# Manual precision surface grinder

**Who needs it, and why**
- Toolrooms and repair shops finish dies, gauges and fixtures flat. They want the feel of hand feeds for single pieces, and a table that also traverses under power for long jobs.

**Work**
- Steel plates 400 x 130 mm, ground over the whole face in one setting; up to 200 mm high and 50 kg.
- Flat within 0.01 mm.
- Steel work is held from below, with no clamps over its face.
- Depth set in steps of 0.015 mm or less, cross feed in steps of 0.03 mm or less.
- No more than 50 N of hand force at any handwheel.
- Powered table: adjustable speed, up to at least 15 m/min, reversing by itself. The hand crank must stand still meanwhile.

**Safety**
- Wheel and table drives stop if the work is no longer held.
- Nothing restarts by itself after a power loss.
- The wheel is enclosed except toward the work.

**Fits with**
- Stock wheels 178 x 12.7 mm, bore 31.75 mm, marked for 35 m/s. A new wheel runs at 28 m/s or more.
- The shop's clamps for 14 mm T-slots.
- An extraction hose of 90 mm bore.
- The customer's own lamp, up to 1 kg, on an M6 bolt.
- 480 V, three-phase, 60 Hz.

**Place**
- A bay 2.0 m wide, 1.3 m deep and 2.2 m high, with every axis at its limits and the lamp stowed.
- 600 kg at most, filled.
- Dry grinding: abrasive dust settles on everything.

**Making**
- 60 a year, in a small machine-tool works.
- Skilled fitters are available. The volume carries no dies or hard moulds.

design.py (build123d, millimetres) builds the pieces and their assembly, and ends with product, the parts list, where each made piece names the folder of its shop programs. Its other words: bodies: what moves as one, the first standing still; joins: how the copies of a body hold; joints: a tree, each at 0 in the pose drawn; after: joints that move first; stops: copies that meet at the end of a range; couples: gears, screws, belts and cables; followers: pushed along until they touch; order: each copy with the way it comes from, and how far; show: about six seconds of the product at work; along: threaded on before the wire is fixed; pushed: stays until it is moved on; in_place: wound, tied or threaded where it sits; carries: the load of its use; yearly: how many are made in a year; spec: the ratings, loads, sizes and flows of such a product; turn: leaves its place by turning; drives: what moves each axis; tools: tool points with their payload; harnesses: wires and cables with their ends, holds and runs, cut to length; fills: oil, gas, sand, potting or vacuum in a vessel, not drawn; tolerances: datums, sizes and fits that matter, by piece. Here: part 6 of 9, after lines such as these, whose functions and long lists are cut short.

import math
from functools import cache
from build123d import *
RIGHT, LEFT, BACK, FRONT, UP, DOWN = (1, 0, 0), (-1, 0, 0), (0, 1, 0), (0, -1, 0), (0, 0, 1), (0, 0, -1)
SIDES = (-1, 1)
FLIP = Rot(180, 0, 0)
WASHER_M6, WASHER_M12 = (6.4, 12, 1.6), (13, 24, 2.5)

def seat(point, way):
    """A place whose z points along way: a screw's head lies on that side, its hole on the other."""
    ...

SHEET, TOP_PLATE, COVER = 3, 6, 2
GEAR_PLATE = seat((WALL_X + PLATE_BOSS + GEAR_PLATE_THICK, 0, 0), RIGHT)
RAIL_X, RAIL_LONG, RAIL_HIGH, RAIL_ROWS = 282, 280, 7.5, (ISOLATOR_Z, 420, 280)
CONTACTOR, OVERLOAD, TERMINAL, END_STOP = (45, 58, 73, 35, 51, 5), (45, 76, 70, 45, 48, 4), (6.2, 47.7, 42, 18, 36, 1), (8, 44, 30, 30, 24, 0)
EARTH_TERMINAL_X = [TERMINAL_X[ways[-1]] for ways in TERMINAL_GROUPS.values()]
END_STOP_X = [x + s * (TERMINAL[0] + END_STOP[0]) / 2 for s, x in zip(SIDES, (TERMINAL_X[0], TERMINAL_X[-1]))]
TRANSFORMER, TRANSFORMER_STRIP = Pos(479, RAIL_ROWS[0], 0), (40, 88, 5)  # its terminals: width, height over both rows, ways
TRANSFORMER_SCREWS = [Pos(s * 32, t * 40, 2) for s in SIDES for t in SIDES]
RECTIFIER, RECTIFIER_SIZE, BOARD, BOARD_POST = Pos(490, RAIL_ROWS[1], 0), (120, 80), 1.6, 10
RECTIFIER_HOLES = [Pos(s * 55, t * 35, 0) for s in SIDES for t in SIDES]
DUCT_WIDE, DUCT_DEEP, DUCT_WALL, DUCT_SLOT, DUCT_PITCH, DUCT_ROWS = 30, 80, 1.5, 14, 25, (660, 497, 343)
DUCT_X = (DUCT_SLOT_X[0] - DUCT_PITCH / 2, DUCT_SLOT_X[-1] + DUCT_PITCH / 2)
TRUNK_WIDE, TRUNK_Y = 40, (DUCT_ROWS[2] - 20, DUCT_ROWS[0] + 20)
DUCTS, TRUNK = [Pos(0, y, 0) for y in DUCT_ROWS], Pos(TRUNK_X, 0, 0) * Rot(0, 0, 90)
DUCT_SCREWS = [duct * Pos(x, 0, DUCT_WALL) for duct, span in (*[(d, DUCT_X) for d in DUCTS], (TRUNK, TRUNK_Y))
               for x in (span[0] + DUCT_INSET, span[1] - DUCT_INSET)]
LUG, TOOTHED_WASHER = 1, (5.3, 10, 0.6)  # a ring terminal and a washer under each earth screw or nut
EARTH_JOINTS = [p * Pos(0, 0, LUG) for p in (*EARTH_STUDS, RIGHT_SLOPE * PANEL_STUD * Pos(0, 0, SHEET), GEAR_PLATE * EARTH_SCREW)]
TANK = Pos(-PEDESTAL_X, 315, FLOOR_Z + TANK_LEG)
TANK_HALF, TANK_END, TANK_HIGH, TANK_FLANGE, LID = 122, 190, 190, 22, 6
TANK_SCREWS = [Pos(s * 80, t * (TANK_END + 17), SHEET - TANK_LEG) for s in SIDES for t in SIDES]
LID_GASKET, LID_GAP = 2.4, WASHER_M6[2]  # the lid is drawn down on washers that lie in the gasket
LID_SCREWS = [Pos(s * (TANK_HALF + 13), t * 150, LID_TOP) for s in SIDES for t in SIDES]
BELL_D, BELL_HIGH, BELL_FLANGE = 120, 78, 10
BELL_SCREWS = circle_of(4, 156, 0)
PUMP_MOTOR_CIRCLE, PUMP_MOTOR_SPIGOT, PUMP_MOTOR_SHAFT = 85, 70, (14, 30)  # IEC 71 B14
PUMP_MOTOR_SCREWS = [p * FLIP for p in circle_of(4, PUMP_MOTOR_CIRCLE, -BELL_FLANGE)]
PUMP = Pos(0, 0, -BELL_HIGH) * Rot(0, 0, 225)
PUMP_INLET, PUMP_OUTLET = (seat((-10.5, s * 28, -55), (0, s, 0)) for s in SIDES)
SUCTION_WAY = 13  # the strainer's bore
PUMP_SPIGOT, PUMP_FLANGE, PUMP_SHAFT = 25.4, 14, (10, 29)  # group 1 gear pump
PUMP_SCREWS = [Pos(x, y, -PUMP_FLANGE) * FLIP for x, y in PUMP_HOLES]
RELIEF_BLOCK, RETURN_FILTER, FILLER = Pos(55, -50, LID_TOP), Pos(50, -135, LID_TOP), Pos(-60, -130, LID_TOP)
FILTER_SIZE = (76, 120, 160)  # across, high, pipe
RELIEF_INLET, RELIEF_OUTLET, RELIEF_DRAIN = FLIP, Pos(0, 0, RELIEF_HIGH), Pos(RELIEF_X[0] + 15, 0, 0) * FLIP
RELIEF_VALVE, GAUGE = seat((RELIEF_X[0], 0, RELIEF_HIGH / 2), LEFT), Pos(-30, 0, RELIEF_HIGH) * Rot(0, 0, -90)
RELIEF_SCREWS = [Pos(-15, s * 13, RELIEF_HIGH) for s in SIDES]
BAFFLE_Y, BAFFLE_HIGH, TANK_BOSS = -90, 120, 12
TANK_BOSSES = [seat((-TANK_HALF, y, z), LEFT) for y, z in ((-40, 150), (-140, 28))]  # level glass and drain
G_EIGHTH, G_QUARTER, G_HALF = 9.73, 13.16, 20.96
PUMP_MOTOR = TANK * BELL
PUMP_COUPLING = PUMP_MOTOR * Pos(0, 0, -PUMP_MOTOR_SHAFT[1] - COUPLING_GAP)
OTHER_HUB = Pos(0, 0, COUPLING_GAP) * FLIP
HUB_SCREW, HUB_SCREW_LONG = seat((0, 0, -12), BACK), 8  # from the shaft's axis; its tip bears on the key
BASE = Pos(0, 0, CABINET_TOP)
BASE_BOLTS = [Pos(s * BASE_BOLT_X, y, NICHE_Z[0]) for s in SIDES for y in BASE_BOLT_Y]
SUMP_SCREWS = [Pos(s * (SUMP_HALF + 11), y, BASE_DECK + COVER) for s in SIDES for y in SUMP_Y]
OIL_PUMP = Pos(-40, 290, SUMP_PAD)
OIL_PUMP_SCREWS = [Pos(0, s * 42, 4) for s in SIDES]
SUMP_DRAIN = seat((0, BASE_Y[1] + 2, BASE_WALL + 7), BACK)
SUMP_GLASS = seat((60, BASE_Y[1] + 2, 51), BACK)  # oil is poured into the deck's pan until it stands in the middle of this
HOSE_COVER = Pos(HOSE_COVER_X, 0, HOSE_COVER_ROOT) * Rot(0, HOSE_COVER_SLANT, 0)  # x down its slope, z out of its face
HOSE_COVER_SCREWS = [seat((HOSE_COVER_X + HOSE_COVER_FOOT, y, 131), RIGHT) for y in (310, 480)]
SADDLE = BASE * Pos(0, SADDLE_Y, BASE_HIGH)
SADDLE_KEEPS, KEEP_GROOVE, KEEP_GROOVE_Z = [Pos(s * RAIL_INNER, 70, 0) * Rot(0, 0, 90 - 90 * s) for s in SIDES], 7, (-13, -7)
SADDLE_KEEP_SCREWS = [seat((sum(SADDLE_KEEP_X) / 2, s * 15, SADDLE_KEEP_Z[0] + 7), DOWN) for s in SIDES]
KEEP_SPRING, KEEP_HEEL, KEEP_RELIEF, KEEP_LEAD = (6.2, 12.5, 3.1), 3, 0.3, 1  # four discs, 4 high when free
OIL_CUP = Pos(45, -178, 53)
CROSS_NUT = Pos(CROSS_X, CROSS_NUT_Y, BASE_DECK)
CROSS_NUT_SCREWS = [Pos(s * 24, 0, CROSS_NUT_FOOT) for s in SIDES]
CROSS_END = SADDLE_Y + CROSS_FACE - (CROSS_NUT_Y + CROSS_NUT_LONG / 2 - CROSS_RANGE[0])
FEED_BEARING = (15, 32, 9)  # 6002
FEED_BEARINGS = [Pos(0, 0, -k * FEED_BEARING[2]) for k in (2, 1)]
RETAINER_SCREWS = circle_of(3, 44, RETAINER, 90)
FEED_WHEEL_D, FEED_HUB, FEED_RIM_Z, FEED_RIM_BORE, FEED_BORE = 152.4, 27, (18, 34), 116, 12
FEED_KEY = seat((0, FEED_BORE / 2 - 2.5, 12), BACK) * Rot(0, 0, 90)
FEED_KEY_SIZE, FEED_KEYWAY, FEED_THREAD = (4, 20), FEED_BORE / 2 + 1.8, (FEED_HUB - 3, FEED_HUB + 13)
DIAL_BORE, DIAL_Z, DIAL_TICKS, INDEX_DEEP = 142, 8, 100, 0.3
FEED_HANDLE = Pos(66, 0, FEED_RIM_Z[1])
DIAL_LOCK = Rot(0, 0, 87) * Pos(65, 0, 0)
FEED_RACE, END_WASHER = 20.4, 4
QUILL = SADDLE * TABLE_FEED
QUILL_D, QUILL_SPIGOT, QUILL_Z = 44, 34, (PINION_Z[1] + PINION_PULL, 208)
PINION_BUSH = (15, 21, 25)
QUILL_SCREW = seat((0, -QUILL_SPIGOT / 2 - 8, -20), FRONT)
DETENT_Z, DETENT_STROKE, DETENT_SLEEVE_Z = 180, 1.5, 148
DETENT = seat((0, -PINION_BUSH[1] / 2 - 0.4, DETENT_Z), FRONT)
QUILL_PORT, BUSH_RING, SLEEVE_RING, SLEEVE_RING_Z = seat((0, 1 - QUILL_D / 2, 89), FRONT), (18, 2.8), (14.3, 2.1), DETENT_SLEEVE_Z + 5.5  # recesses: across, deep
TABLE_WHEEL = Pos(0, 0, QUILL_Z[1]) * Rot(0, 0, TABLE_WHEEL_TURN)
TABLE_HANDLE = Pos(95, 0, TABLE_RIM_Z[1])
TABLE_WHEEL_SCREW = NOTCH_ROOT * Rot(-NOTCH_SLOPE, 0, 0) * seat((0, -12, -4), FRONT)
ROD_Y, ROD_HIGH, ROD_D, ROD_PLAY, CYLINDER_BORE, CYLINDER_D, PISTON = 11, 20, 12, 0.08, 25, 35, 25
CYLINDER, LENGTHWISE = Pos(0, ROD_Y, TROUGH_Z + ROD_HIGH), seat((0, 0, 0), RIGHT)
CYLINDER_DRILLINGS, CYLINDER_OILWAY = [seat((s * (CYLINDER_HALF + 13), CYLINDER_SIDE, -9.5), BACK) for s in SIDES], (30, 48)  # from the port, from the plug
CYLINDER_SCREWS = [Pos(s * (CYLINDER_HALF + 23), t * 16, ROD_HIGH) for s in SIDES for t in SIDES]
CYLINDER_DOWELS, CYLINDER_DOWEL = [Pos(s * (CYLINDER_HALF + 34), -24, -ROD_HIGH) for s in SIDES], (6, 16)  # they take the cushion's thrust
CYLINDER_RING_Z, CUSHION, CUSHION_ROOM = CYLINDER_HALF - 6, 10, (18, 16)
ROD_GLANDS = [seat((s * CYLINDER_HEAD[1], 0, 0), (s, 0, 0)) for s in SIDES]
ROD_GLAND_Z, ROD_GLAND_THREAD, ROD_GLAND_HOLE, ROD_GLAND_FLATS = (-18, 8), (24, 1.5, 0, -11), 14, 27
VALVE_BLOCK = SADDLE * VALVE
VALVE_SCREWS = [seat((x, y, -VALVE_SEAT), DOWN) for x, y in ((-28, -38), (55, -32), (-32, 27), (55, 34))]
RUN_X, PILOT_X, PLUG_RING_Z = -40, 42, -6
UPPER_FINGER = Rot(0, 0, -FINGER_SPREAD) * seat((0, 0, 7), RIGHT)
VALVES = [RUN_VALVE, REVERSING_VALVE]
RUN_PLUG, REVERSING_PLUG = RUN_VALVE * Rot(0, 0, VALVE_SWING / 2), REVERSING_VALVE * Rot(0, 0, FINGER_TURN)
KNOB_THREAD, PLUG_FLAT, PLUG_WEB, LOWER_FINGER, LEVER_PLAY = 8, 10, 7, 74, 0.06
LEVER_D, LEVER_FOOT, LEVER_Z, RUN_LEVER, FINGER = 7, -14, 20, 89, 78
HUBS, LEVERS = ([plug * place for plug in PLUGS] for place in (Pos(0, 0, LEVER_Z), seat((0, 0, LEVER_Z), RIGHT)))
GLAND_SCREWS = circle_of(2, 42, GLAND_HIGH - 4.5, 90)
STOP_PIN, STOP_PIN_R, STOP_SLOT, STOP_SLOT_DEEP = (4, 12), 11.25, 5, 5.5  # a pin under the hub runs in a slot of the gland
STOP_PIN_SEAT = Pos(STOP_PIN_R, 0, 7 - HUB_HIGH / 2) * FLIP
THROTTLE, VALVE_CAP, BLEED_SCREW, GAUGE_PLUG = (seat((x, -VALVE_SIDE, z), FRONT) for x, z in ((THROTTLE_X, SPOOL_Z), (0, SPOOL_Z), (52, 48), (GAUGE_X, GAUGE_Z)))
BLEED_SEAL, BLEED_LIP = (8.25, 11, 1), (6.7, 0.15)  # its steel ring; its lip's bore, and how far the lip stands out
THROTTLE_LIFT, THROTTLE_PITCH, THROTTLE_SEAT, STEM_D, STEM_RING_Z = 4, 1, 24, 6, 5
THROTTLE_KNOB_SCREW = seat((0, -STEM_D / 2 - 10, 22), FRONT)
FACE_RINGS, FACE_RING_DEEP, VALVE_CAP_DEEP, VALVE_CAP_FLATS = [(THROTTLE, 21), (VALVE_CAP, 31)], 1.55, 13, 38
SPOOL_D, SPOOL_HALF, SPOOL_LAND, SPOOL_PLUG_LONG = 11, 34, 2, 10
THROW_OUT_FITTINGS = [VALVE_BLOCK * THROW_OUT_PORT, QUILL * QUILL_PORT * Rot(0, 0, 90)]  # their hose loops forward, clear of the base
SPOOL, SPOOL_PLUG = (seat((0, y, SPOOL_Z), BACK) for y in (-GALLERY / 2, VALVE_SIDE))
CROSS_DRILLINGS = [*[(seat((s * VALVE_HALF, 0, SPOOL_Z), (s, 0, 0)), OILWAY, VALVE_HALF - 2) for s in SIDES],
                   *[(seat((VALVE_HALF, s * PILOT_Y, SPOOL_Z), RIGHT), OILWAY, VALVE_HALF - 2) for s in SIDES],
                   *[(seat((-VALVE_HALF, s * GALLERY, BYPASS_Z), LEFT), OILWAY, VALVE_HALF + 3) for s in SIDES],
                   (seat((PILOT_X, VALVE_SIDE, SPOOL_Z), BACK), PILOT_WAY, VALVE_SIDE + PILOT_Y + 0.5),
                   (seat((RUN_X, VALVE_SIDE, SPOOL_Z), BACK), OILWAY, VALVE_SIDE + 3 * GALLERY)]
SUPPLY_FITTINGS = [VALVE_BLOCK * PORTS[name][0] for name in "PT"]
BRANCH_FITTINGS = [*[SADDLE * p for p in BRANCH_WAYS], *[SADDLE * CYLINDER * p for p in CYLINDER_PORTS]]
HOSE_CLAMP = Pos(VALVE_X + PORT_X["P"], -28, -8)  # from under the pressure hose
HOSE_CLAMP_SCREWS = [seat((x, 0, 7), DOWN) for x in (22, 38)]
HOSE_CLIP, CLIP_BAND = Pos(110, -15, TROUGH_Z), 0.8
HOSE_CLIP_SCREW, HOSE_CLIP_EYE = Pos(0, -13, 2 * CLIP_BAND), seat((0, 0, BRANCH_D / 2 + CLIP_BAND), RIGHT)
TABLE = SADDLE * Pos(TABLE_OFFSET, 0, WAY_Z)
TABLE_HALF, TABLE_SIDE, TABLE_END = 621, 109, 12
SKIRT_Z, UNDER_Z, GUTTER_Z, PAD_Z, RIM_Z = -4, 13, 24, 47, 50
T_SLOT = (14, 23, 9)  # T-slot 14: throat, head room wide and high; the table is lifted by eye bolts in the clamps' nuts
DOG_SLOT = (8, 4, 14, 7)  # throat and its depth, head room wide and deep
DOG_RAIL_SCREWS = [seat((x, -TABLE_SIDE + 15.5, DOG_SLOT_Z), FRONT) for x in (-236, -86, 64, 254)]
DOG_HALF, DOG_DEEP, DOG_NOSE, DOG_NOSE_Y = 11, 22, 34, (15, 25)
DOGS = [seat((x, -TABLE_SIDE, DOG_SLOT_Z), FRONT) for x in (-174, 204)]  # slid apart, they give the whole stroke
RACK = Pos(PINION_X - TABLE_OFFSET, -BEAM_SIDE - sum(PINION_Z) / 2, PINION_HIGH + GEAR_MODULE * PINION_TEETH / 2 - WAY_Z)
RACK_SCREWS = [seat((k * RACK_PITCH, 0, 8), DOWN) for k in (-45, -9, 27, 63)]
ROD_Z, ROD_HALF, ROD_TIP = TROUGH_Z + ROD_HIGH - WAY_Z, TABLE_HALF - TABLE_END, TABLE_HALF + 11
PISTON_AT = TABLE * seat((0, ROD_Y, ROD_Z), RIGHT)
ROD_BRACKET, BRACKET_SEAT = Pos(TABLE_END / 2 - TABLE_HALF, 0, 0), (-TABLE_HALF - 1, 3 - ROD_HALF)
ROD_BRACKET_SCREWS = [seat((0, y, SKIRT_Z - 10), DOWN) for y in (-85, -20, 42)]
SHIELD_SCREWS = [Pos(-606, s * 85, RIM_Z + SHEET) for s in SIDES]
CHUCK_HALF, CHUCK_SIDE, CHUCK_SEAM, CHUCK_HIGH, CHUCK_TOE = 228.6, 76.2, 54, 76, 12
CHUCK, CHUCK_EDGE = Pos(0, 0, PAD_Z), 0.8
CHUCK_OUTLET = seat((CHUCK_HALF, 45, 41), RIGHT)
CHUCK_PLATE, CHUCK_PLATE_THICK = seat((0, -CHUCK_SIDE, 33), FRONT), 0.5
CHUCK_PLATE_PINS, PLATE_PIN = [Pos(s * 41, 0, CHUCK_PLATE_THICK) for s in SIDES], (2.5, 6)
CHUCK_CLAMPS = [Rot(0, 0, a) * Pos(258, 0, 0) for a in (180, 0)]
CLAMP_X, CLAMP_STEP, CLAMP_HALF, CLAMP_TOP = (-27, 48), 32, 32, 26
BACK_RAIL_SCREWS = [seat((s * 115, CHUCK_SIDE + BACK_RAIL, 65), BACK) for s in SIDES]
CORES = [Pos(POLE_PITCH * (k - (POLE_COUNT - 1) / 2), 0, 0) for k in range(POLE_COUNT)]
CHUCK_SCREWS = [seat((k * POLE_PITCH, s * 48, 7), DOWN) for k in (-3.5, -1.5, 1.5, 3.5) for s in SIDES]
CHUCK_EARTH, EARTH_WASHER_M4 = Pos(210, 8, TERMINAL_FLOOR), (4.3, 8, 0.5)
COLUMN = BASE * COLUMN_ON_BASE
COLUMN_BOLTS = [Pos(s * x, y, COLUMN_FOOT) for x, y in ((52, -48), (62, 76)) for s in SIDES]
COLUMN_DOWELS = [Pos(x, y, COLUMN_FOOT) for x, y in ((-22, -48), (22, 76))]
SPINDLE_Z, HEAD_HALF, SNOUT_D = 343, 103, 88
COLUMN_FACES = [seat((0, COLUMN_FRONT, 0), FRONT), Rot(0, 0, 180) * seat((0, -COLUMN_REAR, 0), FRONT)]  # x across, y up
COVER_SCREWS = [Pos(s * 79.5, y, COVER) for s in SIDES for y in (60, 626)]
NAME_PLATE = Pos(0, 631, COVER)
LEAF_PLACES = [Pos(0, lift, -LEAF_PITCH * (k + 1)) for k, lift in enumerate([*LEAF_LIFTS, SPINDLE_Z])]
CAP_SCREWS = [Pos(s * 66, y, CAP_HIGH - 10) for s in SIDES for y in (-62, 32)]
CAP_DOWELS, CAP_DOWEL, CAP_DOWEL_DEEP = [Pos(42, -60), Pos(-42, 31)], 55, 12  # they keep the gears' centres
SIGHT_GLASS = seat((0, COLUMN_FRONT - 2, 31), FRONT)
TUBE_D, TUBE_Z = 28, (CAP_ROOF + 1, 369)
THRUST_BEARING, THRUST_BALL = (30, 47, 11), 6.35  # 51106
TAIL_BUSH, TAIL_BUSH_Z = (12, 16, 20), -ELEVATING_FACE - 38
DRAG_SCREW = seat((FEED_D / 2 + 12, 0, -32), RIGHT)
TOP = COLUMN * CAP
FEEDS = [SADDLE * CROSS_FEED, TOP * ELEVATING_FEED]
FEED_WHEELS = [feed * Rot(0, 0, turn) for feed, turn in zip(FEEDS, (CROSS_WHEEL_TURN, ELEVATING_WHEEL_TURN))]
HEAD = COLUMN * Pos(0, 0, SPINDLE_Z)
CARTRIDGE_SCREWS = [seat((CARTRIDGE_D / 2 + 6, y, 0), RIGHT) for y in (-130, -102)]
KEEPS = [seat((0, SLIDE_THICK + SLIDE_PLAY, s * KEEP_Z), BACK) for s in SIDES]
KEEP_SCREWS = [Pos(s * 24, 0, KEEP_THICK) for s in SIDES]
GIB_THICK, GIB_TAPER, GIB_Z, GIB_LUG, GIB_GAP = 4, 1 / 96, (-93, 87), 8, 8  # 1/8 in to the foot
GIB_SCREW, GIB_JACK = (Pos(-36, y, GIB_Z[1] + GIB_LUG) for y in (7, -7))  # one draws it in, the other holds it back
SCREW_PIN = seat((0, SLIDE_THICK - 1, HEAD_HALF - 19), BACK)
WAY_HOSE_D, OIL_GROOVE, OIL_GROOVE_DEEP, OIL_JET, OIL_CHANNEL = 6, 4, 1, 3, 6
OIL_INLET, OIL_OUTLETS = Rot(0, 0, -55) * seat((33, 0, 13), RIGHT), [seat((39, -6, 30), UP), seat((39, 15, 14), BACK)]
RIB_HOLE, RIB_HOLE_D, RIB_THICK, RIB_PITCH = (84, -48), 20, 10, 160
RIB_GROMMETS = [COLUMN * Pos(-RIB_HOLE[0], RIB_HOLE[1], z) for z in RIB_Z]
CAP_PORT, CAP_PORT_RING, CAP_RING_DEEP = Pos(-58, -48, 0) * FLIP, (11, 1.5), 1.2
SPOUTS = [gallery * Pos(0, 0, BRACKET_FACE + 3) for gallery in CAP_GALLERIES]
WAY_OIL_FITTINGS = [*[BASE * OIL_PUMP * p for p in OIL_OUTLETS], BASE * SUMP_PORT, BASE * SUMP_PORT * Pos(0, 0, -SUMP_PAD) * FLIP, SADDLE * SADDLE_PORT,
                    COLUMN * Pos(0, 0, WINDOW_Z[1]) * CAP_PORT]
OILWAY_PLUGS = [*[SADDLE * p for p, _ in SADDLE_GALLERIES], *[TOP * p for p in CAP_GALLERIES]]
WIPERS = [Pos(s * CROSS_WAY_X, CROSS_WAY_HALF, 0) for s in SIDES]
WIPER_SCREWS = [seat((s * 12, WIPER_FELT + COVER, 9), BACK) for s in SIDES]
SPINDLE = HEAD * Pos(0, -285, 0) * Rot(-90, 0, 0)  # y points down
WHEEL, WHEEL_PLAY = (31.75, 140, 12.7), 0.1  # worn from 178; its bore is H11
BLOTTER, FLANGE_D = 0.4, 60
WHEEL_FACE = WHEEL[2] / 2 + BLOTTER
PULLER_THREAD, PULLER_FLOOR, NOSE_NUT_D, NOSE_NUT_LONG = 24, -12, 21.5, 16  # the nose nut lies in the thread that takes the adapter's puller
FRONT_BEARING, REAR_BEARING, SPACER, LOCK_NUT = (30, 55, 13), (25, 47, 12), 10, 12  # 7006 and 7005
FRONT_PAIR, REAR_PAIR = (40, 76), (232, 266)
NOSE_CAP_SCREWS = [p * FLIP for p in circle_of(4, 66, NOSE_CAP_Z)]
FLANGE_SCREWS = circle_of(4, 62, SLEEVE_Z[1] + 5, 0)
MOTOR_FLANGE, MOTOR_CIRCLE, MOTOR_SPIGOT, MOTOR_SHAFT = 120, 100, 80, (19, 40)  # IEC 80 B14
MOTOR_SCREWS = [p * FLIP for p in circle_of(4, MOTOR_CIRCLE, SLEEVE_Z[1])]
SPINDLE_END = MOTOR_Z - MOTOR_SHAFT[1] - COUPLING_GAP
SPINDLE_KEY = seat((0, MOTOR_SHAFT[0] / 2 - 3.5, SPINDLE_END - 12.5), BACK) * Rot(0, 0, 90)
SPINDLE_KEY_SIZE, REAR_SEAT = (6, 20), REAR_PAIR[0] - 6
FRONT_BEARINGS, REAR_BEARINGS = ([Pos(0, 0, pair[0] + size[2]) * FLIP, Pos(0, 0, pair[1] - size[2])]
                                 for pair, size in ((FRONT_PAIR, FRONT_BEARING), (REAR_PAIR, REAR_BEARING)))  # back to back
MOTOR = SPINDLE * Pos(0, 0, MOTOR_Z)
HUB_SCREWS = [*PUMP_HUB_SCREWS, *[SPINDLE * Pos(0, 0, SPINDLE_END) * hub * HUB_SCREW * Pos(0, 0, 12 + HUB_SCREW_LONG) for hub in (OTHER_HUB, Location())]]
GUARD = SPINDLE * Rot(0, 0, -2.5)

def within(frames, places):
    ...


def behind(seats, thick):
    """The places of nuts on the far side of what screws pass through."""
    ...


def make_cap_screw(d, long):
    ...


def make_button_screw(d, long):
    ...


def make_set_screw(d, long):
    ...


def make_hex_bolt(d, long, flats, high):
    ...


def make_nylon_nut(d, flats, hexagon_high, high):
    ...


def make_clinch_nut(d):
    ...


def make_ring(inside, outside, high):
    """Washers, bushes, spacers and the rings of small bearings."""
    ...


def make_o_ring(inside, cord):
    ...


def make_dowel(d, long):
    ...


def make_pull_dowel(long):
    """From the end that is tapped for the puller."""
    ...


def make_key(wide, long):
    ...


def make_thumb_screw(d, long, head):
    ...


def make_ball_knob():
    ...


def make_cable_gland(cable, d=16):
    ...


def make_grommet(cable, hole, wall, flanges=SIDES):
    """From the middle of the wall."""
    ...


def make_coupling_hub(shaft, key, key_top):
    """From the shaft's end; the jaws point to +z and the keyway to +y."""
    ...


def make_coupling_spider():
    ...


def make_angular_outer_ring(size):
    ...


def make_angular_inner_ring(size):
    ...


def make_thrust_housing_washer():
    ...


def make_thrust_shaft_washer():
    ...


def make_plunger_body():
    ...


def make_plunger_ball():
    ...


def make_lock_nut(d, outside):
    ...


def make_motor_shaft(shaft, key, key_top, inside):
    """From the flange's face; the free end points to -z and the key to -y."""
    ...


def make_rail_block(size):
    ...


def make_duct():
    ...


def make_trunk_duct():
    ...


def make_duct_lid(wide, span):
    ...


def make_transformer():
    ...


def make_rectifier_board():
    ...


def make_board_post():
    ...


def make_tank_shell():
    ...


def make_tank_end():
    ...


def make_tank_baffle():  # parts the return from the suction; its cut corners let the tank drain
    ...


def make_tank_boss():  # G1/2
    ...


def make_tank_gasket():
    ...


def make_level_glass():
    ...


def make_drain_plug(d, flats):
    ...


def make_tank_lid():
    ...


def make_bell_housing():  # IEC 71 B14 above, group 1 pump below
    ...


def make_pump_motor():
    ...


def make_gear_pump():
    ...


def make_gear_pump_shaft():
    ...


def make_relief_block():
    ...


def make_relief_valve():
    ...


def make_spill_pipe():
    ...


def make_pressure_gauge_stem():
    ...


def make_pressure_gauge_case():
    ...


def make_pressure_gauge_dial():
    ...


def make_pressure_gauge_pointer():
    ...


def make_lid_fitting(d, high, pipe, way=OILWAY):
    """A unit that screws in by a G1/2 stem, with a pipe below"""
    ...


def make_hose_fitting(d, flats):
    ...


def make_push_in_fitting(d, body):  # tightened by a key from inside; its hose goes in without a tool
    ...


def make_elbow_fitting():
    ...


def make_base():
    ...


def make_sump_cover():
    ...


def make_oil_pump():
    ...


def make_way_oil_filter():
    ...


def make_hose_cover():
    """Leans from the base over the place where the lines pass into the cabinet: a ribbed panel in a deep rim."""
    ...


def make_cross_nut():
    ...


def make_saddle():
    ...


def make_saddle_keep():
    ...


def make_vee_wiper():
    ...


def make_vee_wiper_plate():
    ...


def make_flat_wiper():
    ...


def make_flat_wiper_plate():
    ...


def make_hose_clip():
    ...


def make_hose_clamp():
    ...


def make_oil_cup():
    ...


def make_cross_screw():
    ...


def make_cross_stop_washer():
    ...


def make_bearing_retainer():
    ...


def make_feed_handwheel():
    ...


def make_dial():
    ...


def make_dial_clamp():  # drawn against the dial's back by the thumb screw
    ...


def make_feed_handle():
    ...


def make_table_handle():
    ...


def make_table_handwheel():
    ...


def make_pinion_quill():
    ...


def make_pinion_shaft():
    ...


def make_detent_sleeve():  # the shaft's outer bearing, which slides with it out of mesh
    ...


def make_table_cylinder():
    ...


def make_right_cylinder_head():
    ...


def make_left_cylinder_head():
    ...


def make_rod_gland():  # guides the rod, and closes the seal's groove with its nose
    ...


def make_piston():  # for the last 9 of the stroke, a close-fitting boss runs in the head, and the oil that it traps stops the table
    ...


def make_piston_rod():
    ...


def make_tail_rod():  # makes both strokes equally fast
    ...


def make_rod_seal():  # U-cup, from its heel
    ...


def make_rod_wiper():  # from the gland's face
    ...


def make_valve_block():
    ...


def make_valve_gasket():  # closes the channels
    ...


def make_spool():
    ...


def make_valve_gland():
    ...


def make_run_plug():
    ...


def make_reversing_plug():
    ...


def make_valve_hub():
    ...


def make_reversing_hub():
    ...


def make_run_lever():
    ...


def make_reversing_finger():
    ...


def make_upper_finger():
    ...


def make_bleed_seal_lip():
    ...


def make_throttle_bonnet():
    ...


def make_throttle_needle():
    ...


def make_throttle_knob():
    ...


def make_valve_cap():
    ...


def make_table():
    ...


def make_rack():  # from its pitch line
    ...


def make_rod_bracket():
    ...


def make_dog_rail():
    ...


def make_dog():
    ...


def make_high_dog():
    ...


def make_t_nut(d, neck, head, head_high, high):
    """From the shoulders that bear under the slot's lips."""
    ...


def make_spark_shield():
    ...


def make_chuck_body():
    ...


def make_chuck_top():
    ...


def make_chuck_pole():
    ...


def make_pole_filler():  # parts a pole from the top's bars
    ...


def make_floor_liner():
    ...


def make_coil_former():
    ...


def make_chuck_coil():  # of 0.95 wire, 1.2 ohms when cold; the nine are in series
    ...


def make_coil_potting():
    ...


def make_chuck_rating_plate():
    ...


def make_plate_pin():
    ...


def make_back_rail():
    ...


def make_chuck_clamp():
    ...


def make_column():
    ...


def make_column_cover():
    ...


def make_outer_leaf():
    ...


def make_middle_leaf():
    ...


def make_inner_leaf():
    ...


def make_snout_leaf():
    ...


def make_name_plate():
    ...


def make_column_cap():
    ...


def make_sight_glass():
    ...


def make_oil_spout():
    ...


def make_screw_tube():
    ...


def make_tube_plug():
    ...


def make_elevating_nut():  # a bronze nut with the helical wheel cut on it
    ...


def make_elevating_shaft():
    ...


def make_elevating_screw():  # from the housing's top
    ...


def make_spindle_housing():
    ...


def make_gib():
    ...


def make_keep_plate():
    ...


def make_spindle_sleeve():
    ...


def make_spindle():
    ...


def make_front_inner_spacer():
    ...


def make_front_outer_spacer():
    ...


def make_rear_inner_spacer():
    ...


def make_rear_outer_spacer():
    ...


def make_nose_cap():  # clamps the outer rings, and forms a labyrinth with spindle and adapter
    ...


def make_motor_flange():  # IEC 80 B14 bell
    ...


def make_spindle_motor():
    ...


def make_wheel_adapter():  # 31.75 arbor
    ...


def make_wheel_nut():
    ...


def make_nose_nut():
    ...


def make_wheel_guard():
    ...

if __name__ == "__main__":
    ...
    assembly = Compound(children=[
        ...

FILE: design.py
        *[GEAR_PLATE * Pos(x, RAIL_ROWS[2]) * make_rail_block(TERMINAL) for x in EARTH_TERMINAL_X],  # Earth terminal
        *[GEAR_PLATE * Pos(x, RAIL_ROWS[2]) * make_rail_block(END_STOP) for x in END_STOP_X],  # End stop
        *[GEAR_PLATE * p * make_duct() for p in DUCTS],  # Duct
        GEAR_PLATE * TRUNK * make_trunk_duct(),  # Trunk duct-1
        *[GEAR_PLATE * p * make_button_screw(4, 8) for p in DUCT_SCREWS],  # Duct screw
        *[GEAR_PLATE * p * make_duct_lid(DUCT_WIDE, DUCT_X) for p in DUCTS],  # Duct lid
        GEAR_PLATE * TRUNK * make_duct_lid(TRUNK_WIDE, TRUNK_Y),  # Trunk lid-1
        GEAR_PLATE * TRANSFORMER * make_transformer(),  # Transformer-1
        *[GEAR_PLATE * TRANSFORMER * p * make_button_screw(5, 8) for p in TRANSFORMER_SCREWS],  # Transformer screw
        *[GEAR_PLATE * RECTIFIER * p * make_board_post() for p in RECTIFIER_HOLES],  # Board post
        GEAR_PLATE * RECTIFIER * Pos(0, 0, BOARD_POST) * make_rectifier_board(),  # Rectifier board-1
        *[GEAR_PLATE * RECTIFIER * p * Pos(0, 0, BOARD_POST + BOARD) * make_button_screw(3, 6) for p in RECTIFIER_HOLES],  # Board screw
        EARTH_JOINTS[-1] * Pos(0, 0, TOOTHED_WASHER[2]) * make_button_screw(5, 8),  # Earth screw-1

        # hydraulic unit
        TANK * make_tank_shell(),  # Tank shell-1
        *[TANK * Rot(0, 0, a) * make_tank_end() for a in (180, 0)],  # Tank end
        TANK * make_tank_baffle(),  # Tank baffle-1
        *[TANK * p * make_tank_boss() for p in (*TANK_BOSSES, RETURN_FILTER, FILLER)],  # Tank boss
        TANK * TANK_BOSSES[0] * Pos(0, 0, TANK_BOSS) * make_level_glass(),  # Level glass-1
        TANK * TANK_BOSSES[1] * Pos(0, 0, TANK_BOSS) * make_drain_plug(G_HALF, 10),  # Tank drain plug-1
        TANK * make_tank_gasket(),  # Tank gasket-1
        *[TANK * p * make_cap_screw(6, 12) for p in TANK_SCREWS],  # Tank screw
        *[TANK * p * make_clinch_nut(6) for p in behind(TANK_SCREWS, 2 * SHEET)],  # Tank nut
        TANK * make_tank_lid(),  # Tank lid-1
        *[TANK * p * make_cap_screw(6, 16) for p in LID_SCREWS],  # Lid screw
        *[TANK * p * make_ring(*WASHER_M6) for p in behind(LID_SCREWS, LID)],  # Lid spacer
        *[TANK * p * make_clinch_nut(6) for p in behind(LID_SCREWS, LID + LID_GAP + SHEET)],  # Lid nut
        PUMP_MOTOR * make_bell_housing(),  # Bell housing-1
        *[PUMP_MOTOR * p * make_cap_screw(6, 16) for p in BELL_SCREWS],  # Bell screw
        PUMP_MOTOR * make_pump_motor(),  # Pump motor-1
        PUMP_MOTOR * make_motor_shaft(PUMP_MOTOR_SHAFT, 5, 9, 190),  # Pump motor shaft-1
        *[PUMP_MOTOR * p * make_cap_screw(6, 20) for p in PUMP_MOTOR_SCREWS],  # Pump motor screw
        PUMP_COUPLING * OTHER_HUB * make_coupling_hub(PUMP_MOTOR_SHAFT[0], 5, 9.3),  # Pump motor hub-1
        PUMP_COUPLING * make_coupling_spider(),  # Pump spider-1
        PUMP_COUPLING * make_coupling_hub(PUMP_SHAFT[0], 2.4, 6.2),  # Pump hub-1
        PUMP_MOTOR * PUMP * make_gear_pump(),  # Gear pump-1
        PUMP_MOTOR * Pos(0, 0, -BELL_HIGH) * make_gear_pump_shaft(),  # Gear pump shaft-1
        *[PUMP_MOTOR * PUMP * p * make_cap_screw(6, 25) for p in PUMP_SCREWS],  # Pump screw
        TANK * RELIEF_BLOCK * make_relief_block(),  # Relief block-1
        *[TANK * RELIEF_BLOCK * p * make_cap_screw(6, 60) for p in RELIEF_SCREWS],  # Relief block screw
        *[TANK * RELIEF_BLOCK * p * make_hose_fitting(G_QUARTER, 16) for p in (RELIEF_INLET, RELIEF_OUTLET)],  # Relief fitting
        TANK * RELIEF_BLOCK * RELIEF_VALVE * make_relief_valve(),  # Relief valve-1
        TANK * RELIEF_BLOCK * RELIEF_DRAIN * make_spill_pipe(),  # Spill pipe-1
        TANK * RELIEF_BLOCK * GAUGE * make_pressure_gauge_stem(),  # Gauge stem-1
        TANK * RELIEF_BLOCK * GAUGE * make_pressure_gauge_case(),  # Gauge case-1
        TANK * RELIEF_BLOCK * GAUGE * make_pressure_gauge_dial(),  # Gauge dial-1
        TANK * RELIEF_BLOCK * GAUGE * make_pressure_gauge_pointer(),  # Gauge pointer-1
        TANK * RETURN_FILTER * Pos(0, 0, TANK_BOSS) * make_lid_fitting(*FILTER_SIZE),  # Return filter-1
        TANK * FILLER * Pos(0, 0, TANK_BOSS) * make_lid_fitting(46, 38, 20),  # Filler breather-1
        PUMP_MOTOR * PUMP * PUMP_INLET * make_lid_fitting(36, 26, 13, SUCTION_WAY),  # Suction strainer-1
        PUMP_MOTOR * PUMP * PUMP_OUTLET * make_hose_fitting(G_QUARTER, 16),  # Pump fitting-1

        # base
        BASE * make_base(),  # Base-1
        *[BASE * p * make_ring(*WASHER_M12) for p in BASE_BOLTS],  # Base washer
        *[BASE * p * Pos(0, 0, WASHER_M12[2]) * make_hex_bolt(12, 40, 18, 7.5) for p in BASE_BOLTS],  # Base bolt
        BASE * OIL_PUMP * make_oil_pump(),  # Way oil pump-1
        BASE * OIL_PUMP * OIL_INLET * make_way_oil_filter(),  # Way oil filter-1
        *[BASE * OIL_PUMP * p * make_cap_screw(5, 12) for p in OIL_PUMP_SCREWS],  # Way oil pump screw
        *[p * make_hose_fitting(G_EIGHTH, 12) for p in WAY_OIL_FITTINGS],  # Way oil fitting
        *[p * make_set_screw(6, 6) for p in OILWAY_PLUGS],  # Oilway plug
        BASE * SUMP_DRAIN * make_drain_plug(G_QUARTER, 6),  # Sump drain plug-1
        BASE * SUMP_GLASS * make_level_glass(),  # Level glass-2
        BASE * make_sump_cover(),  # Sump cover-1
        *[BASE * p * make_button_screw(5, 10) for p in SUMP_SCREWS],  # Sump screw
        BASE * HOSE_COVER * make_hose_cover(),  # Hose cover-1
        *[BASE * p * make_button_screw(5, 12) for p in HOSE_COVER_SCREWS],  # Hose cover screw
        BASE * CROSS_NUT * make_cross_nut(),  # Cross nut-1
        *[BASE * CROSS_NUT * p * make_cap_screw(8, 25) for p in CROSS_NUT_SCREWS],  # Cross nut screw

        # saddle, with the table's two drives
        SADDLE * make_saddle(),  # Saddle-1
        *[SADDLE * p * make_saddle_keep() for p in SADDLE_KEEPS],  # Saddle keep
        *[SADDLE * p * FLIP * make_ring(*KEEP_SPRING) for p in within(SADDLE_KEEPS, SADDLE_KEEP_SCREWS)],  # Keep disc spring
        *[SADDLE * p * make_cap_screw(6, 30) for p in within(SADDLE_KEEPS, SADDLE_KEEP_SCREWS)],  # Saddle keep screw
        SADDLE * OIL_CUP * make_oil_cup(),  # Oil cup-1
        SADDLE * WIPERS[0] * make_vee_wiper(),  # Vee wiper-1
        SADDLE * WIPERS[0] * make_vee_wiper_plate(),  # Vee wiper plate-1
        SADDLE * WIPERS[1] * make_flat_wiper(),  # Flat wiper-1
        SADDLE * WIPERS[1] * make_flat_wiper_plate(),  # Flat wiper plate-1
        *[SADDLE * p * make_button_screw(4, 12) for p in within(WIPERS, WIPER_SCREWS)],  # Wiper screw
        SADDLE * HOSE_CLIP * make_hose_clip(),  # Hose clip-1
        SADDLE * HOSE_CLIP * HOSE_CLIP_SCREW * make_button_screw(4, 8),  # Hose clip screw-1
        FEED_WHEELS[0] * make_cross_screw(),  # Cross screw-1
        FEED_WHEELS[0] * Pos(0, 0, CROSS_END) * FLIP * make_cross_stop_washer(),  # Cross stop washer-1
        FEED_WHEELS[0] * Pos(0, 0, CROSS_END - END_WASHER) * FLIP * make_hex_bolt(8, 16, 13, 5.3),  # Cross stop bolt-1
        QUILL * make_pinion_quill(),  # Pinion quill-1
        QUILL * QUILL_SCREW * make_set_screw(8, 8),  # Quill screw-1
        QUILL * Pos(0, 0, QUILL_Z[0]) * make_ring(*PINION_BUSH),  # Pinion bush-1
        QUILL * make_detent_sleeve(),  # Detent sleeve-1
        QUILL * Pos(0, 0, QUILL_Z[0] + PINION_BUSH[2] + BUSH_RING[1] / 2) * make_o_ring(14.5, 2),  # Quill O-ring-1
        QUILL * Pos(0, 0, SLEEVE_RING_Z) * make_o_ring(17.5, 2),  # Sleeve O-ring-1
        QUILL * Pos(0, 0, DETENT_SLEEVE_Z + SLEEVE_RING[1] / 2) * make_o_ring(11.5, 1.5),  # Shaft O-ring-1
        *[p * make_elbow_fitting() for p in THROW_OUT_FITTINGS],  # Throw-out fitting
        QUILL * DETENT * make_plunger_body(),  # Detent plunger-1
        QUILL * DETENT * make_plunger_ball(),  # Detent ball-1
        QUILL * make_pinion_shaft(),  # Pinion shaft-1
        QUILL * TABLE_WHEEL * make_table_handwheel(),  # Table handwheel-1
        QUILL * TABLE_WHEEL * TABLE_WHEEL_SCREW * make_set_screw(8, 12),  # Table handwheel screw-1
        QUILL * TABLE_WHEEL * TABLE_HANDLE * make_table_handle(),  # Table handle-1
        SADDLE * CYLINDER * LENGTHWISE * make_table_cylinder(),  # Table cylinder-1
        *[SADDLE * CYLINDER * LENGTHWISE * Pos(0, 0, s * CYLINDER_RING_Z) * make_o_ring(29, 2) for s in SIDES],  # Cylinder O-ring
        SADDLE * CYLINDER * make_left_cylinder_head(),  # Left cylinder head-1
        SADDLE * CYLINDER * make_right_cylinder_head(),  # Right cylinder head-1
        *[SADDLE * CYLINDER * p * make_set_screw(6, 6) for p in CYLINDER_DRILLINGS],  # Cylinder plug
        *[SADDLE * CYLINDER * p * make_cap_screw(6, 50) for p in CYLINDER_SCREWS],  # Cylinder screw

        *[SADDLE * CYLINDER * p * Pos(0, 0, -CYLINDER_DOWEL[1] / 2) * make_dowel(*CYLINDER_DOWEL) for p in CYLINDER_DOWELS],  # Cylinder dowel
        *[SADDLE * CYLINDER * p * Pos(0, 0, ROD_GLAND_Z[0]) * FLIP * make_rod_seal() for p in ROD_GLANDS],  # Rod seal
        *[SADDLE * CYLINDER * p * make_rod_gland() for p in ROD_GLANDS],  # Rod gland
        *[SADDLE * CYLINDER * p * Pos(0, 0, ROD_GLAND_Z[1]) * make_rod_wiper() for p in ROD_GLANDS],  # Rod wiper
        PISTON_AT * make_piston(),  # Piston-1
        PISTON_AT * make_o_ring(22, 2),  # Piston O-ring-1
        PISTON_AT * FLIP * make_piston_rod(),  # Piston rod-1
        PISTON_AT * make_tail_rod(),  # Tail rod-1

        # cross feed (first) and elevating feed (second)
        *[p * make_ring(FEED_RACE + 0.04, *FEED_BEARING[1:]) for p in within(FEEDS, FEED_BEARINGS)],  # Feed bearing outer ring
        *[p * make_ring(FEED_BEARING[0], FEED_RACE, FEED_BEARING[2]) for p in within(FEEDS, FEED_BEARINGS)],  # Feed bearing inner ring
        *[p * make_bearing_retainer() for p in FEEDS],  # Bearing retainer
        *[p * make_button_screw(4, 12) for p in within(FEEDS, RETAINER_SCREWS)],  # Retainer screw
        *[p * FEED_KEY * make_key(*FEED_KEY_SIZE) for p in FEED_WHEELS],  # Handwheel key
        *[p * make_feed_handwheel() for p in FEED_WHEELS],  # Feed handwheel
        *[p * Pos(0, 0, FEED_HUB) * make_nylon_nut(10, 16, 8.4, 11.4) for p in FEED_WHEELS],  # Handwheel nut
        *[p * FEED_HANDLE * make_feed_handle() for p in FEED_WHEELS],  # Feed handle
        *[p * make_dial() for p in FEED_WHEELS],  # Dial
        *[p * DIAL_LOCK * Pos(0, 0, DIAL_Z) * FLIP * make_dial_clamp() for p in FEED_WHEELS],  # Dial clamp
        *[p * DIAL_LOCK * Pos(0, 0, FEED_RIM_Z[1]) * make_thumb_screw(4, 30, 12) for p in FEED_WHEELS],  # Dial screw

        # table valves
        VALVE_BLOCK * make_valve_block(),  # Valve block-1
        VALVE_BLOCK * make_valve_gasket(),  # Valve gasket-1
        *[VALVE_BLOCK * p * make_cap_screw(6, 25) for p in VALVE_SCREWS],  # Valve block screw
        *[VALVE_BLOCK * p * make_set_screw(6, 6) for p, _, _ in CROSS_DRILLINGS],  # Drilling plug
        VALVE_BLOCK * SPOOL * make_spool(),  # Spool-1
        VALVE_BLOCK * SPOOL_PLUG * make_set_screw(G_QUARTER, SPOOL_PLUG_LONG),  # Spool plug-1
        *[VALVE_BLOCK * p * Pos(0, 0, PLUG_RING_Z) * make_o_ring(17, 2) for p in VALVES],  # Plug O-ring
        VALVE_BLOCK * THROTTLE * Pos(0, 0, STEM_RING_Z) * make_o_ring(4.5, 1),  # Needle O-ring-1
        VALVE_BLOCK * THROTTLE * Pos(0, 0, -FACE_RING_DEEP / 2) * make_o_ring(FACE_RINGS[0][1], 2),  # Bonnet O-ring-1
        VALVE_BLOCK * VALVE_CAP * Pos(0, 0, -FACE_RING_DEEP / 2) * make_o_ring(FACE_RINGS[1][1], 2),  # Valve cap O-ring-1
        SADDLE * HOSE_CLAMP * make_hose_clamp(),  # Hose clamp-1
        *[SADDLE * HOSE_CLAMP * p * make_cap_screw(5, 30) for p in HOSE_CLAMP_SCREWS],  # Hose clamp screw
        *[p * make_push_in_fitting(G_QUARTER, 17) for p in SUPPLY_FITTINGS],  # Supply fitting
        *[p * make_push_in_fitting(G_EIGHTH, 14) for p in BRANCH_FITTINGS],  # Branch fitting
        VALVE_BLOCK * RUN_PLUG * make_run_plug(),  # Run plug-1
        VALVE_BLOCK * REVERSING_PLUG * make_reversing_plug(),  # Reversing plug-1
        *[VALVE_BLOCK * p * make_valve_gland() for p in VALVES],  # Valve gland
        *[VALVE_BLOCK * p * make_cap_screw(4, 12) for p in within(VALVES, GLAND_SCREWS)],  # Valve gland screw
        VALVE_BLOCK * HUBS[0] * make_valve_hub(),  # Valve hub-1
        VALVE_BLOCK * HUBS[1] * make_reversing_hub(),  # Reversing hub-1
        VALVE_BLOCK * HUBS[1] * UPPER_FINGER * make_upper_finger(),  # Upper finger-1
        *[VALVE_BLOCK * p * STOP_PIN_SEAT * make_dowel(*STOP_PIN) for p in HUBS],  # Stop pin
        *[VALVE_BLOCK * p * Pos(0, 0, (LEVER_D - LEVER_PLAY) / 2 + 8) * make_set_screw(5, 8) for p in HUBS],  # Lever screw
        VALVE_BLOCK * LEVERS[0] * make_run_lever(),  # Run lever-1
        VALVE_BLOCK * LEVERS[0] * Pos(0, 0, RUN_LEVER - KNOB_THREAD) * make_ball_knob(),  # Ball knob-1
        VALVE_BLOCK * LEVERS[1] * make_reversing_finger(),  # Reversing finger-1
        VALVE_BLOCK * THROTTLE * make_throttle_bonnet(),  # Throttle bonnet-1
        VALVE_BLOCK * THROTTLE * make_throttle_needle(),  # Throttle needle-1
        VALVE_BLOCK * THROTTLE * make_throttle_knob(),  # Throttle knob-1
        VALVE_BLOCK * THROTTLE * THROTTLE_KNOB_SCREW * make_set_screw(5, 10),  # Throttle knob screw-1
        VALVE_BLOCK * VALVE_CAP * make_valve_cap(),  # Valve cap-1
        VALVE_BLOCK * BLEED_SCREW * make_ring(*BLEED_SEAL),  # Bleed seal ring-1
        VALVE_BLOCK * BLEED_SCREW * make_bleed_seal_lip(),  # Bleed seal lip-1
        VALVE_BLOCK * BLEED_SCREW * Pos(0, 0, BLEED_SEAL[2]) * make_thumb_screw(6, 10, 16),  # Bleed screw-1
        VALVE_BLOCK * GAUGE_PLUG * make_set_screw(8, 8),  # Gauge plug-1

        # table and chuck
        TABLE * make_table(),  # Table-1
        TABLE * RACK * make_rack(),  # Rack-1
        *[TABLE * RACK * p * make_cap_screw(5, 20) for p in RACK_SCREWS],  # Rack screw
        TABLE * ROD_BRACKET * make_rod_bracket(),  # Rod bracket-1
        *[TABLE * ROD_BRACKET * p * make_cap_screw(5, 20) for p in ROD_BRACKET_SCREWS],  # Rod bracket screw
        TABLE * seat((-TABLE_HALF, ROD_Y, ROD_Z), LEFT) * make_nylon_nut(8, 13, 6.8, 9.2),  # Rod nut-1
        TABLE * make_dog_rail(),  # Dog rail-1
        *[TABLE * p * make_cap_screw(4, 12) for p in DOG_RAIL_SCREWS],  # Dog rail screw
        TABLE * DOGS[0] * make_high_dog(),  # High dog-1
        TABLE * DOGS[1] * make_dog(),  # Dog-1
        *[TABLE * p * Pos(0, 0, -DOG_SLOT[1]) * make_t_nut(6, 7.6, 13, 6, 9.5) for p in DOGS],  # Dog nut
        *[TABLE * p * Pos(0, 0, DOG_DEEP) * make_cap_screw(6, 30) for p in DOGS],  # Dog screw
        TABLE * make_spark_shield(),  # Spark shield-1
        *[TABLE * p * make_hex_bolt(8, 16, 13, 5.3) for p in SHIELD_SCREWS],  # Shield bolt
        TABLE * CHUCK * make_chuck_body(),  # Chuck body-1
        TABLE * CHUCK * make_chuck_top(),  # Chuck top-1
        *[TABLE * CHUCK * p * make_cap_screw(6, 60) for p in CHUCK_SCREWS],  # Chuck screw
        *[TABLE * CHUCK * p * Pos(0, 0, CHUCK_SEAM) * make_chuck_pole() for p in CORES],  # Chuck pole
        *[TABLE * CHUCK * p * Pos(0, 0, CHUCK_SEAM) * make_pole_filler() for p in CORES],  # Pole filler
        *[TABLE * CHUCK * p * make_floor_liner() for p in CORES],  # Floor liner
        *[TABLE * CHUCK * p * make_coil_former() for p in CORES],  # Coil former
        *[TABLE * CHUCK * p * make_chuck_coil() for p in CORES],  # Chuck coil
        *[TABLE * CHUCK * p * make_coil_potting() for p in CORES],  # Coil potting
        TABLE * CHUCK * CHUCK_EARTH * Pos(0, 0, LUG) * make_ring(*EARTH_WASHER_M4),  # Chuck earth washer-1
        TABLE * CHUCK * CHUCK_EARTH * Pos(0, 0, LUG + EARTH_WASHER_M4[2]) * make_button_screw(4, 8),  # Chuck earth screw-1
        TABLE * CHUCK * CHUCK_OUTLET * make_cable_gland(8),  # Chuck gland-2
        TABLE * CHUCK * CHUCK_PLATE * make_chuck_rating_plate(),  # Chuck rating plate-1
        *[TABLE * CHUCK * CHUCK_PLATE * p * make_plate_pin() for p in CHUCK_PLATE_PINS],  # Plate pin
        TABLE * CHUCK * make_back_rail(),  # Back rail-1
        *[TABLE * CHUCK * p * make_button_screw(5, 12) for p in BACK_RAIL_SCREWS],  # Back rail screw
        *[TABLE * CHUCK * p * make_chuck_clamp() for p in CHUCK_CLAMPS],  # Chuck clamp
        *[TABLE * p * Pos(0, 0, GUTTER_Z + T_SLOT[2]) * make_t_nut(12, 13.5, 22, 8, 16) for p in CHUCK_CLAMPS],  # Clamp nut
        *[TABLE * CHUCK * p * Pos(0, 0, CLAMP_TOP) * make_ring(*WASHER_M12) for p in CHUCK_CLAMPS],  # Clamp washer
        *[TABLE * CHUCK * p * Pos(0, 0, CLAMP_TOP + WASHER_M12[2]) * make_hex_bolt(12, 50, 18, 7.5) for p in CHUCK_CLAMPS],  # Clamp bolt

        # column and elevating gear
        COLUMN * make_column(),  # Column-1
        *[COLUMN * p * make_cap_screw(12, 45) for p in COLUMN_BOLTS],  # Column bolt
        *[COLUMN * p * FLIP * make_dowel(8, 32) for p in COLUMN_DOWELS],  # Column dowel
        *[p * make_grommet(WAY_HOSE_D, RIB_HOLE_D, RIB_THICK) for p in RIB_GROMMETS],  # Rib grommet
        *[COLUMN * p * make_column_cover() for p in COLUMN_FACES],  # Column cover
        *[COLUMN * p * make_button_screw(4, 8) for p in within(COLUMN_FACES, COVER_SCREWS)],  # Column cover screw
        *[COLUMN * p * LEAF_PLACES[0] * make_outer_leaf() for p in COLUMN_FACES],  # Outer leaf
        *[COLUMN * p * LEAF_PLACES[1] * make_middle_leaf() for p in COLUMN_FACES],  # Middle leaf
        *[COLUMN * p * LEAF_PLACES[2] * make_inner_leaf() for p in COLUMN_FACES],  # Inner leaf
        *[COLUMN * p * LEAF_PLACES[3] * make_snout_leaf() for p in COLUMN_FACES],  # Snout leaf
        COLUMN * COLUMN_FACES[0] * NAME_PLATE * make_name_plate(),  # Name plate-1
        TOP * make_column_cap(),  # Column cap-1
        *[TOP * p * make_cap_screw(8, 50) for p in CAP_SCREWS],  # Column cap screw
        *[TOP * p * Pos(0, 0, CAP_DOWEL - CAP_DOWEL_DEEP) * FLIP * make_pull_dowel(CAP_DOWEL) for p in CAP_DOWELS],  # Cap dowel
        TOP * CAP_PORT * Pos(0, 0, -CAP_RING_DEEP / 2) * make_o_ring(*CAP_PORT_RING),  # Cap port O-ring-1
        TOP * SIGHT_GLASS * make_sight_glass(),  # Sight glass-1
        *[TOP * p * make_oil_spout() for p in SPOUTS],  # Oil spout
        TOP * make_screw_tube(),  # Screw tube-1
        TOP * Pos(0, 0, TUBE_Z[1]) * make_tube_plug(),  # Tube plug-1
        TOP * Pos(0, 0, -THRUST_BEARING[2]) * make_thrust_housing_washer(),  # Thrust housing washer-1
        TOP * FLIP * make_thrust_shaft_washer(),  # Thrust shaft washer-1
        TOP * make_elevating_nut(),  # Elevating nut-1
        FEED_WHEELS[1] * make_elevating_shaft(),  # Elevating shaft-1
        FEEDS[1] * Pos(0, 0, TAIL_BUSH_Z) * make_ring(*TAIL_BUSH),  # Tail bush-1
        FEEDS[1] * DRAG_SCREW * make_set_screw(6, 12),  # Drag screw-1
        HEAD * Pos(0, 0, HEAD_HALF) * make_elevating_screw(),  # Elevating screw-1
        HEAD * SCREW_PIN * FLIP * make_pull_dowel(28),  # Elevating screw pin-1
        HEAD * make_spindle_housing(),  # Spindle housing-1
        HEAD * make_gib(),  # Gib-1
        HEAD * GIB_SCREW * make_cap_screw(5, 25),  # Gib screw-1
        HEAD * GIB_JACK * make_set_screw(5, GIB_LUG + GIB_GAP),  # Gib jack screw-1
        *[HEAD * p * make_keep_plate() for p in KEEPS],  # Keep plate
        *[HEAD * p * make_cap_screw(8, 25) for p in within(KEEPS, KEEP_SCREWS)],  # Keep screw
        *[HEAD * p * make_set_screw(6, 6) for p in CARTRIDGE_SCREWS],  # Cartridge screw

        # spindle cartridge, motor, wheel and guard
        SPINDLE * make_spindle_sleeve(),  # Spindle sleeve-1
        SPINDLE * make_spindle(),  # Spindle-1
        *[SPINDLE * p * make_angular_outer_ring(FRONT_BEARING) for p in FRONT_BEARINGS],  # Front bearing outer ring
        *[SPINDLE * p * make_angular_inner_ring(FRONT_BEARING) for p in FRONT_BEARINGS],  # Front bearing inner ring
        SPINDLE * FRONT_BEARINGS[1] * FLIP * make_front_inner_spacer(),  # Front inner spacer-1
        SPINDLE * FRONT_BEARINGS[1] * FLIP * make_front_outer_spacer(),  # Front outer spacer-1
        SPINDLE * Pos(0, 0, FRONT_PAIR[0]) * FLIP * make_lock_nut(FRONT_BEARING[0], 45),  # Front lock nut-1
        *[SPINDLE * p * make_angular_outer_ring(REAR_BEARING) for p in REAR_BEARINGS],  # Rear bearing outer ring
        *[SPINDLE * p * make_angular_inner_ring(REAR_BEARING) for p in REAR_BEARINGS],  # Rear bearing inner ring
        SPINDLE * REAR_BEARINGS[1] * FLIP * make_rear_inner_spacer(),  # Rear inner spacer-1
        SPINDLE * REAR_BEARINGS[1] * FLIP * make_rear_outer_spacer(),  # Rear outer spacer-1
        SPINDLE * Pos(0, 0, REAR_PAIR[1]) * make_lock_nut(REAR_BEARING[0], 38),  # Rear lock nut-1
        SPINDLE * make_nose_cap(),  # Nose cap-1
        *[SPINDLE * p * make_cap_screw(4, 16) for p in NOSE_CAP_SCREWS],  # Nose cap screw
        SPINDLE * SPINDLE_KEY * make_key(*SPINDLE_KEY_SIZE),  # Spindle key-1
        SPINDLE * Pos(0, 0, SPINDLE_END) * make_coupling_hub(MOTOR_SHAFT[0], 6, 12.3),  # Spindle hub-1
        SPINDLE * Pos(0, 0, SPINDLE_END) * make_coupling_spider(),  # Spindle spider-1
        SPINDLE * Pos(0, 0, SPINDLE_END) * OTHER_HUB * make_coupling_hub(MOTOR_SHAFT[0], 6, 12.3),  # Spindle motor hub-1
        *[p * make_set_screw(5, HUB_SCREW_LONG) for p in HUB_SCREWS],  # Hub screw
        SPINDLE * make_motor_flange(),  # Motor flange-1
        *[SPINDLE * p * make_cap_screw(5, 16) for p in FLANGE_SCREWS],  # Motor flange screw
        MOTOR * make_spindle_motor(),  # Spindle motor-1
        MOTOR * make_motor_shaft(MOTOR_SHAFT, 6, 12, 220),  # Spindle motor shaft-1
        *[SPINDLE * p * make_cap_screw(6, 25) for p in MOTOR_SCREWS],  # Spindle motor screw
        SPINDLE * make_wheel_adapter(),  # Wheel adapter-1
        SPINDLE * Pos(0, 0, -WHEEL[2] / 2) * make_ring(WHEEL[0] + WHEEL_PLAY, *WHEEL[1:]),  # Grinding wheel-1
        *[SPINDLE * Pos(0, 0, z) * make_ring(WHEEL[0], FLANGE_D + 14, BLOTTER) for z in (WHEEL[2] / 2, -WHEEL_FACE)],  # Blotter
        SPINDLE * Pos(0, 0, -WHEEL_FACE) * FLIP * make_wheel_nut(),  # Wheel nut-1
        SPINDLE * Pos(0, 0, PULLER_FLOOR) * FLIP * make_nose_nut(),  # Nose nut-1
        GUARD * make_wheel_guard(),  # Wheel guard-1
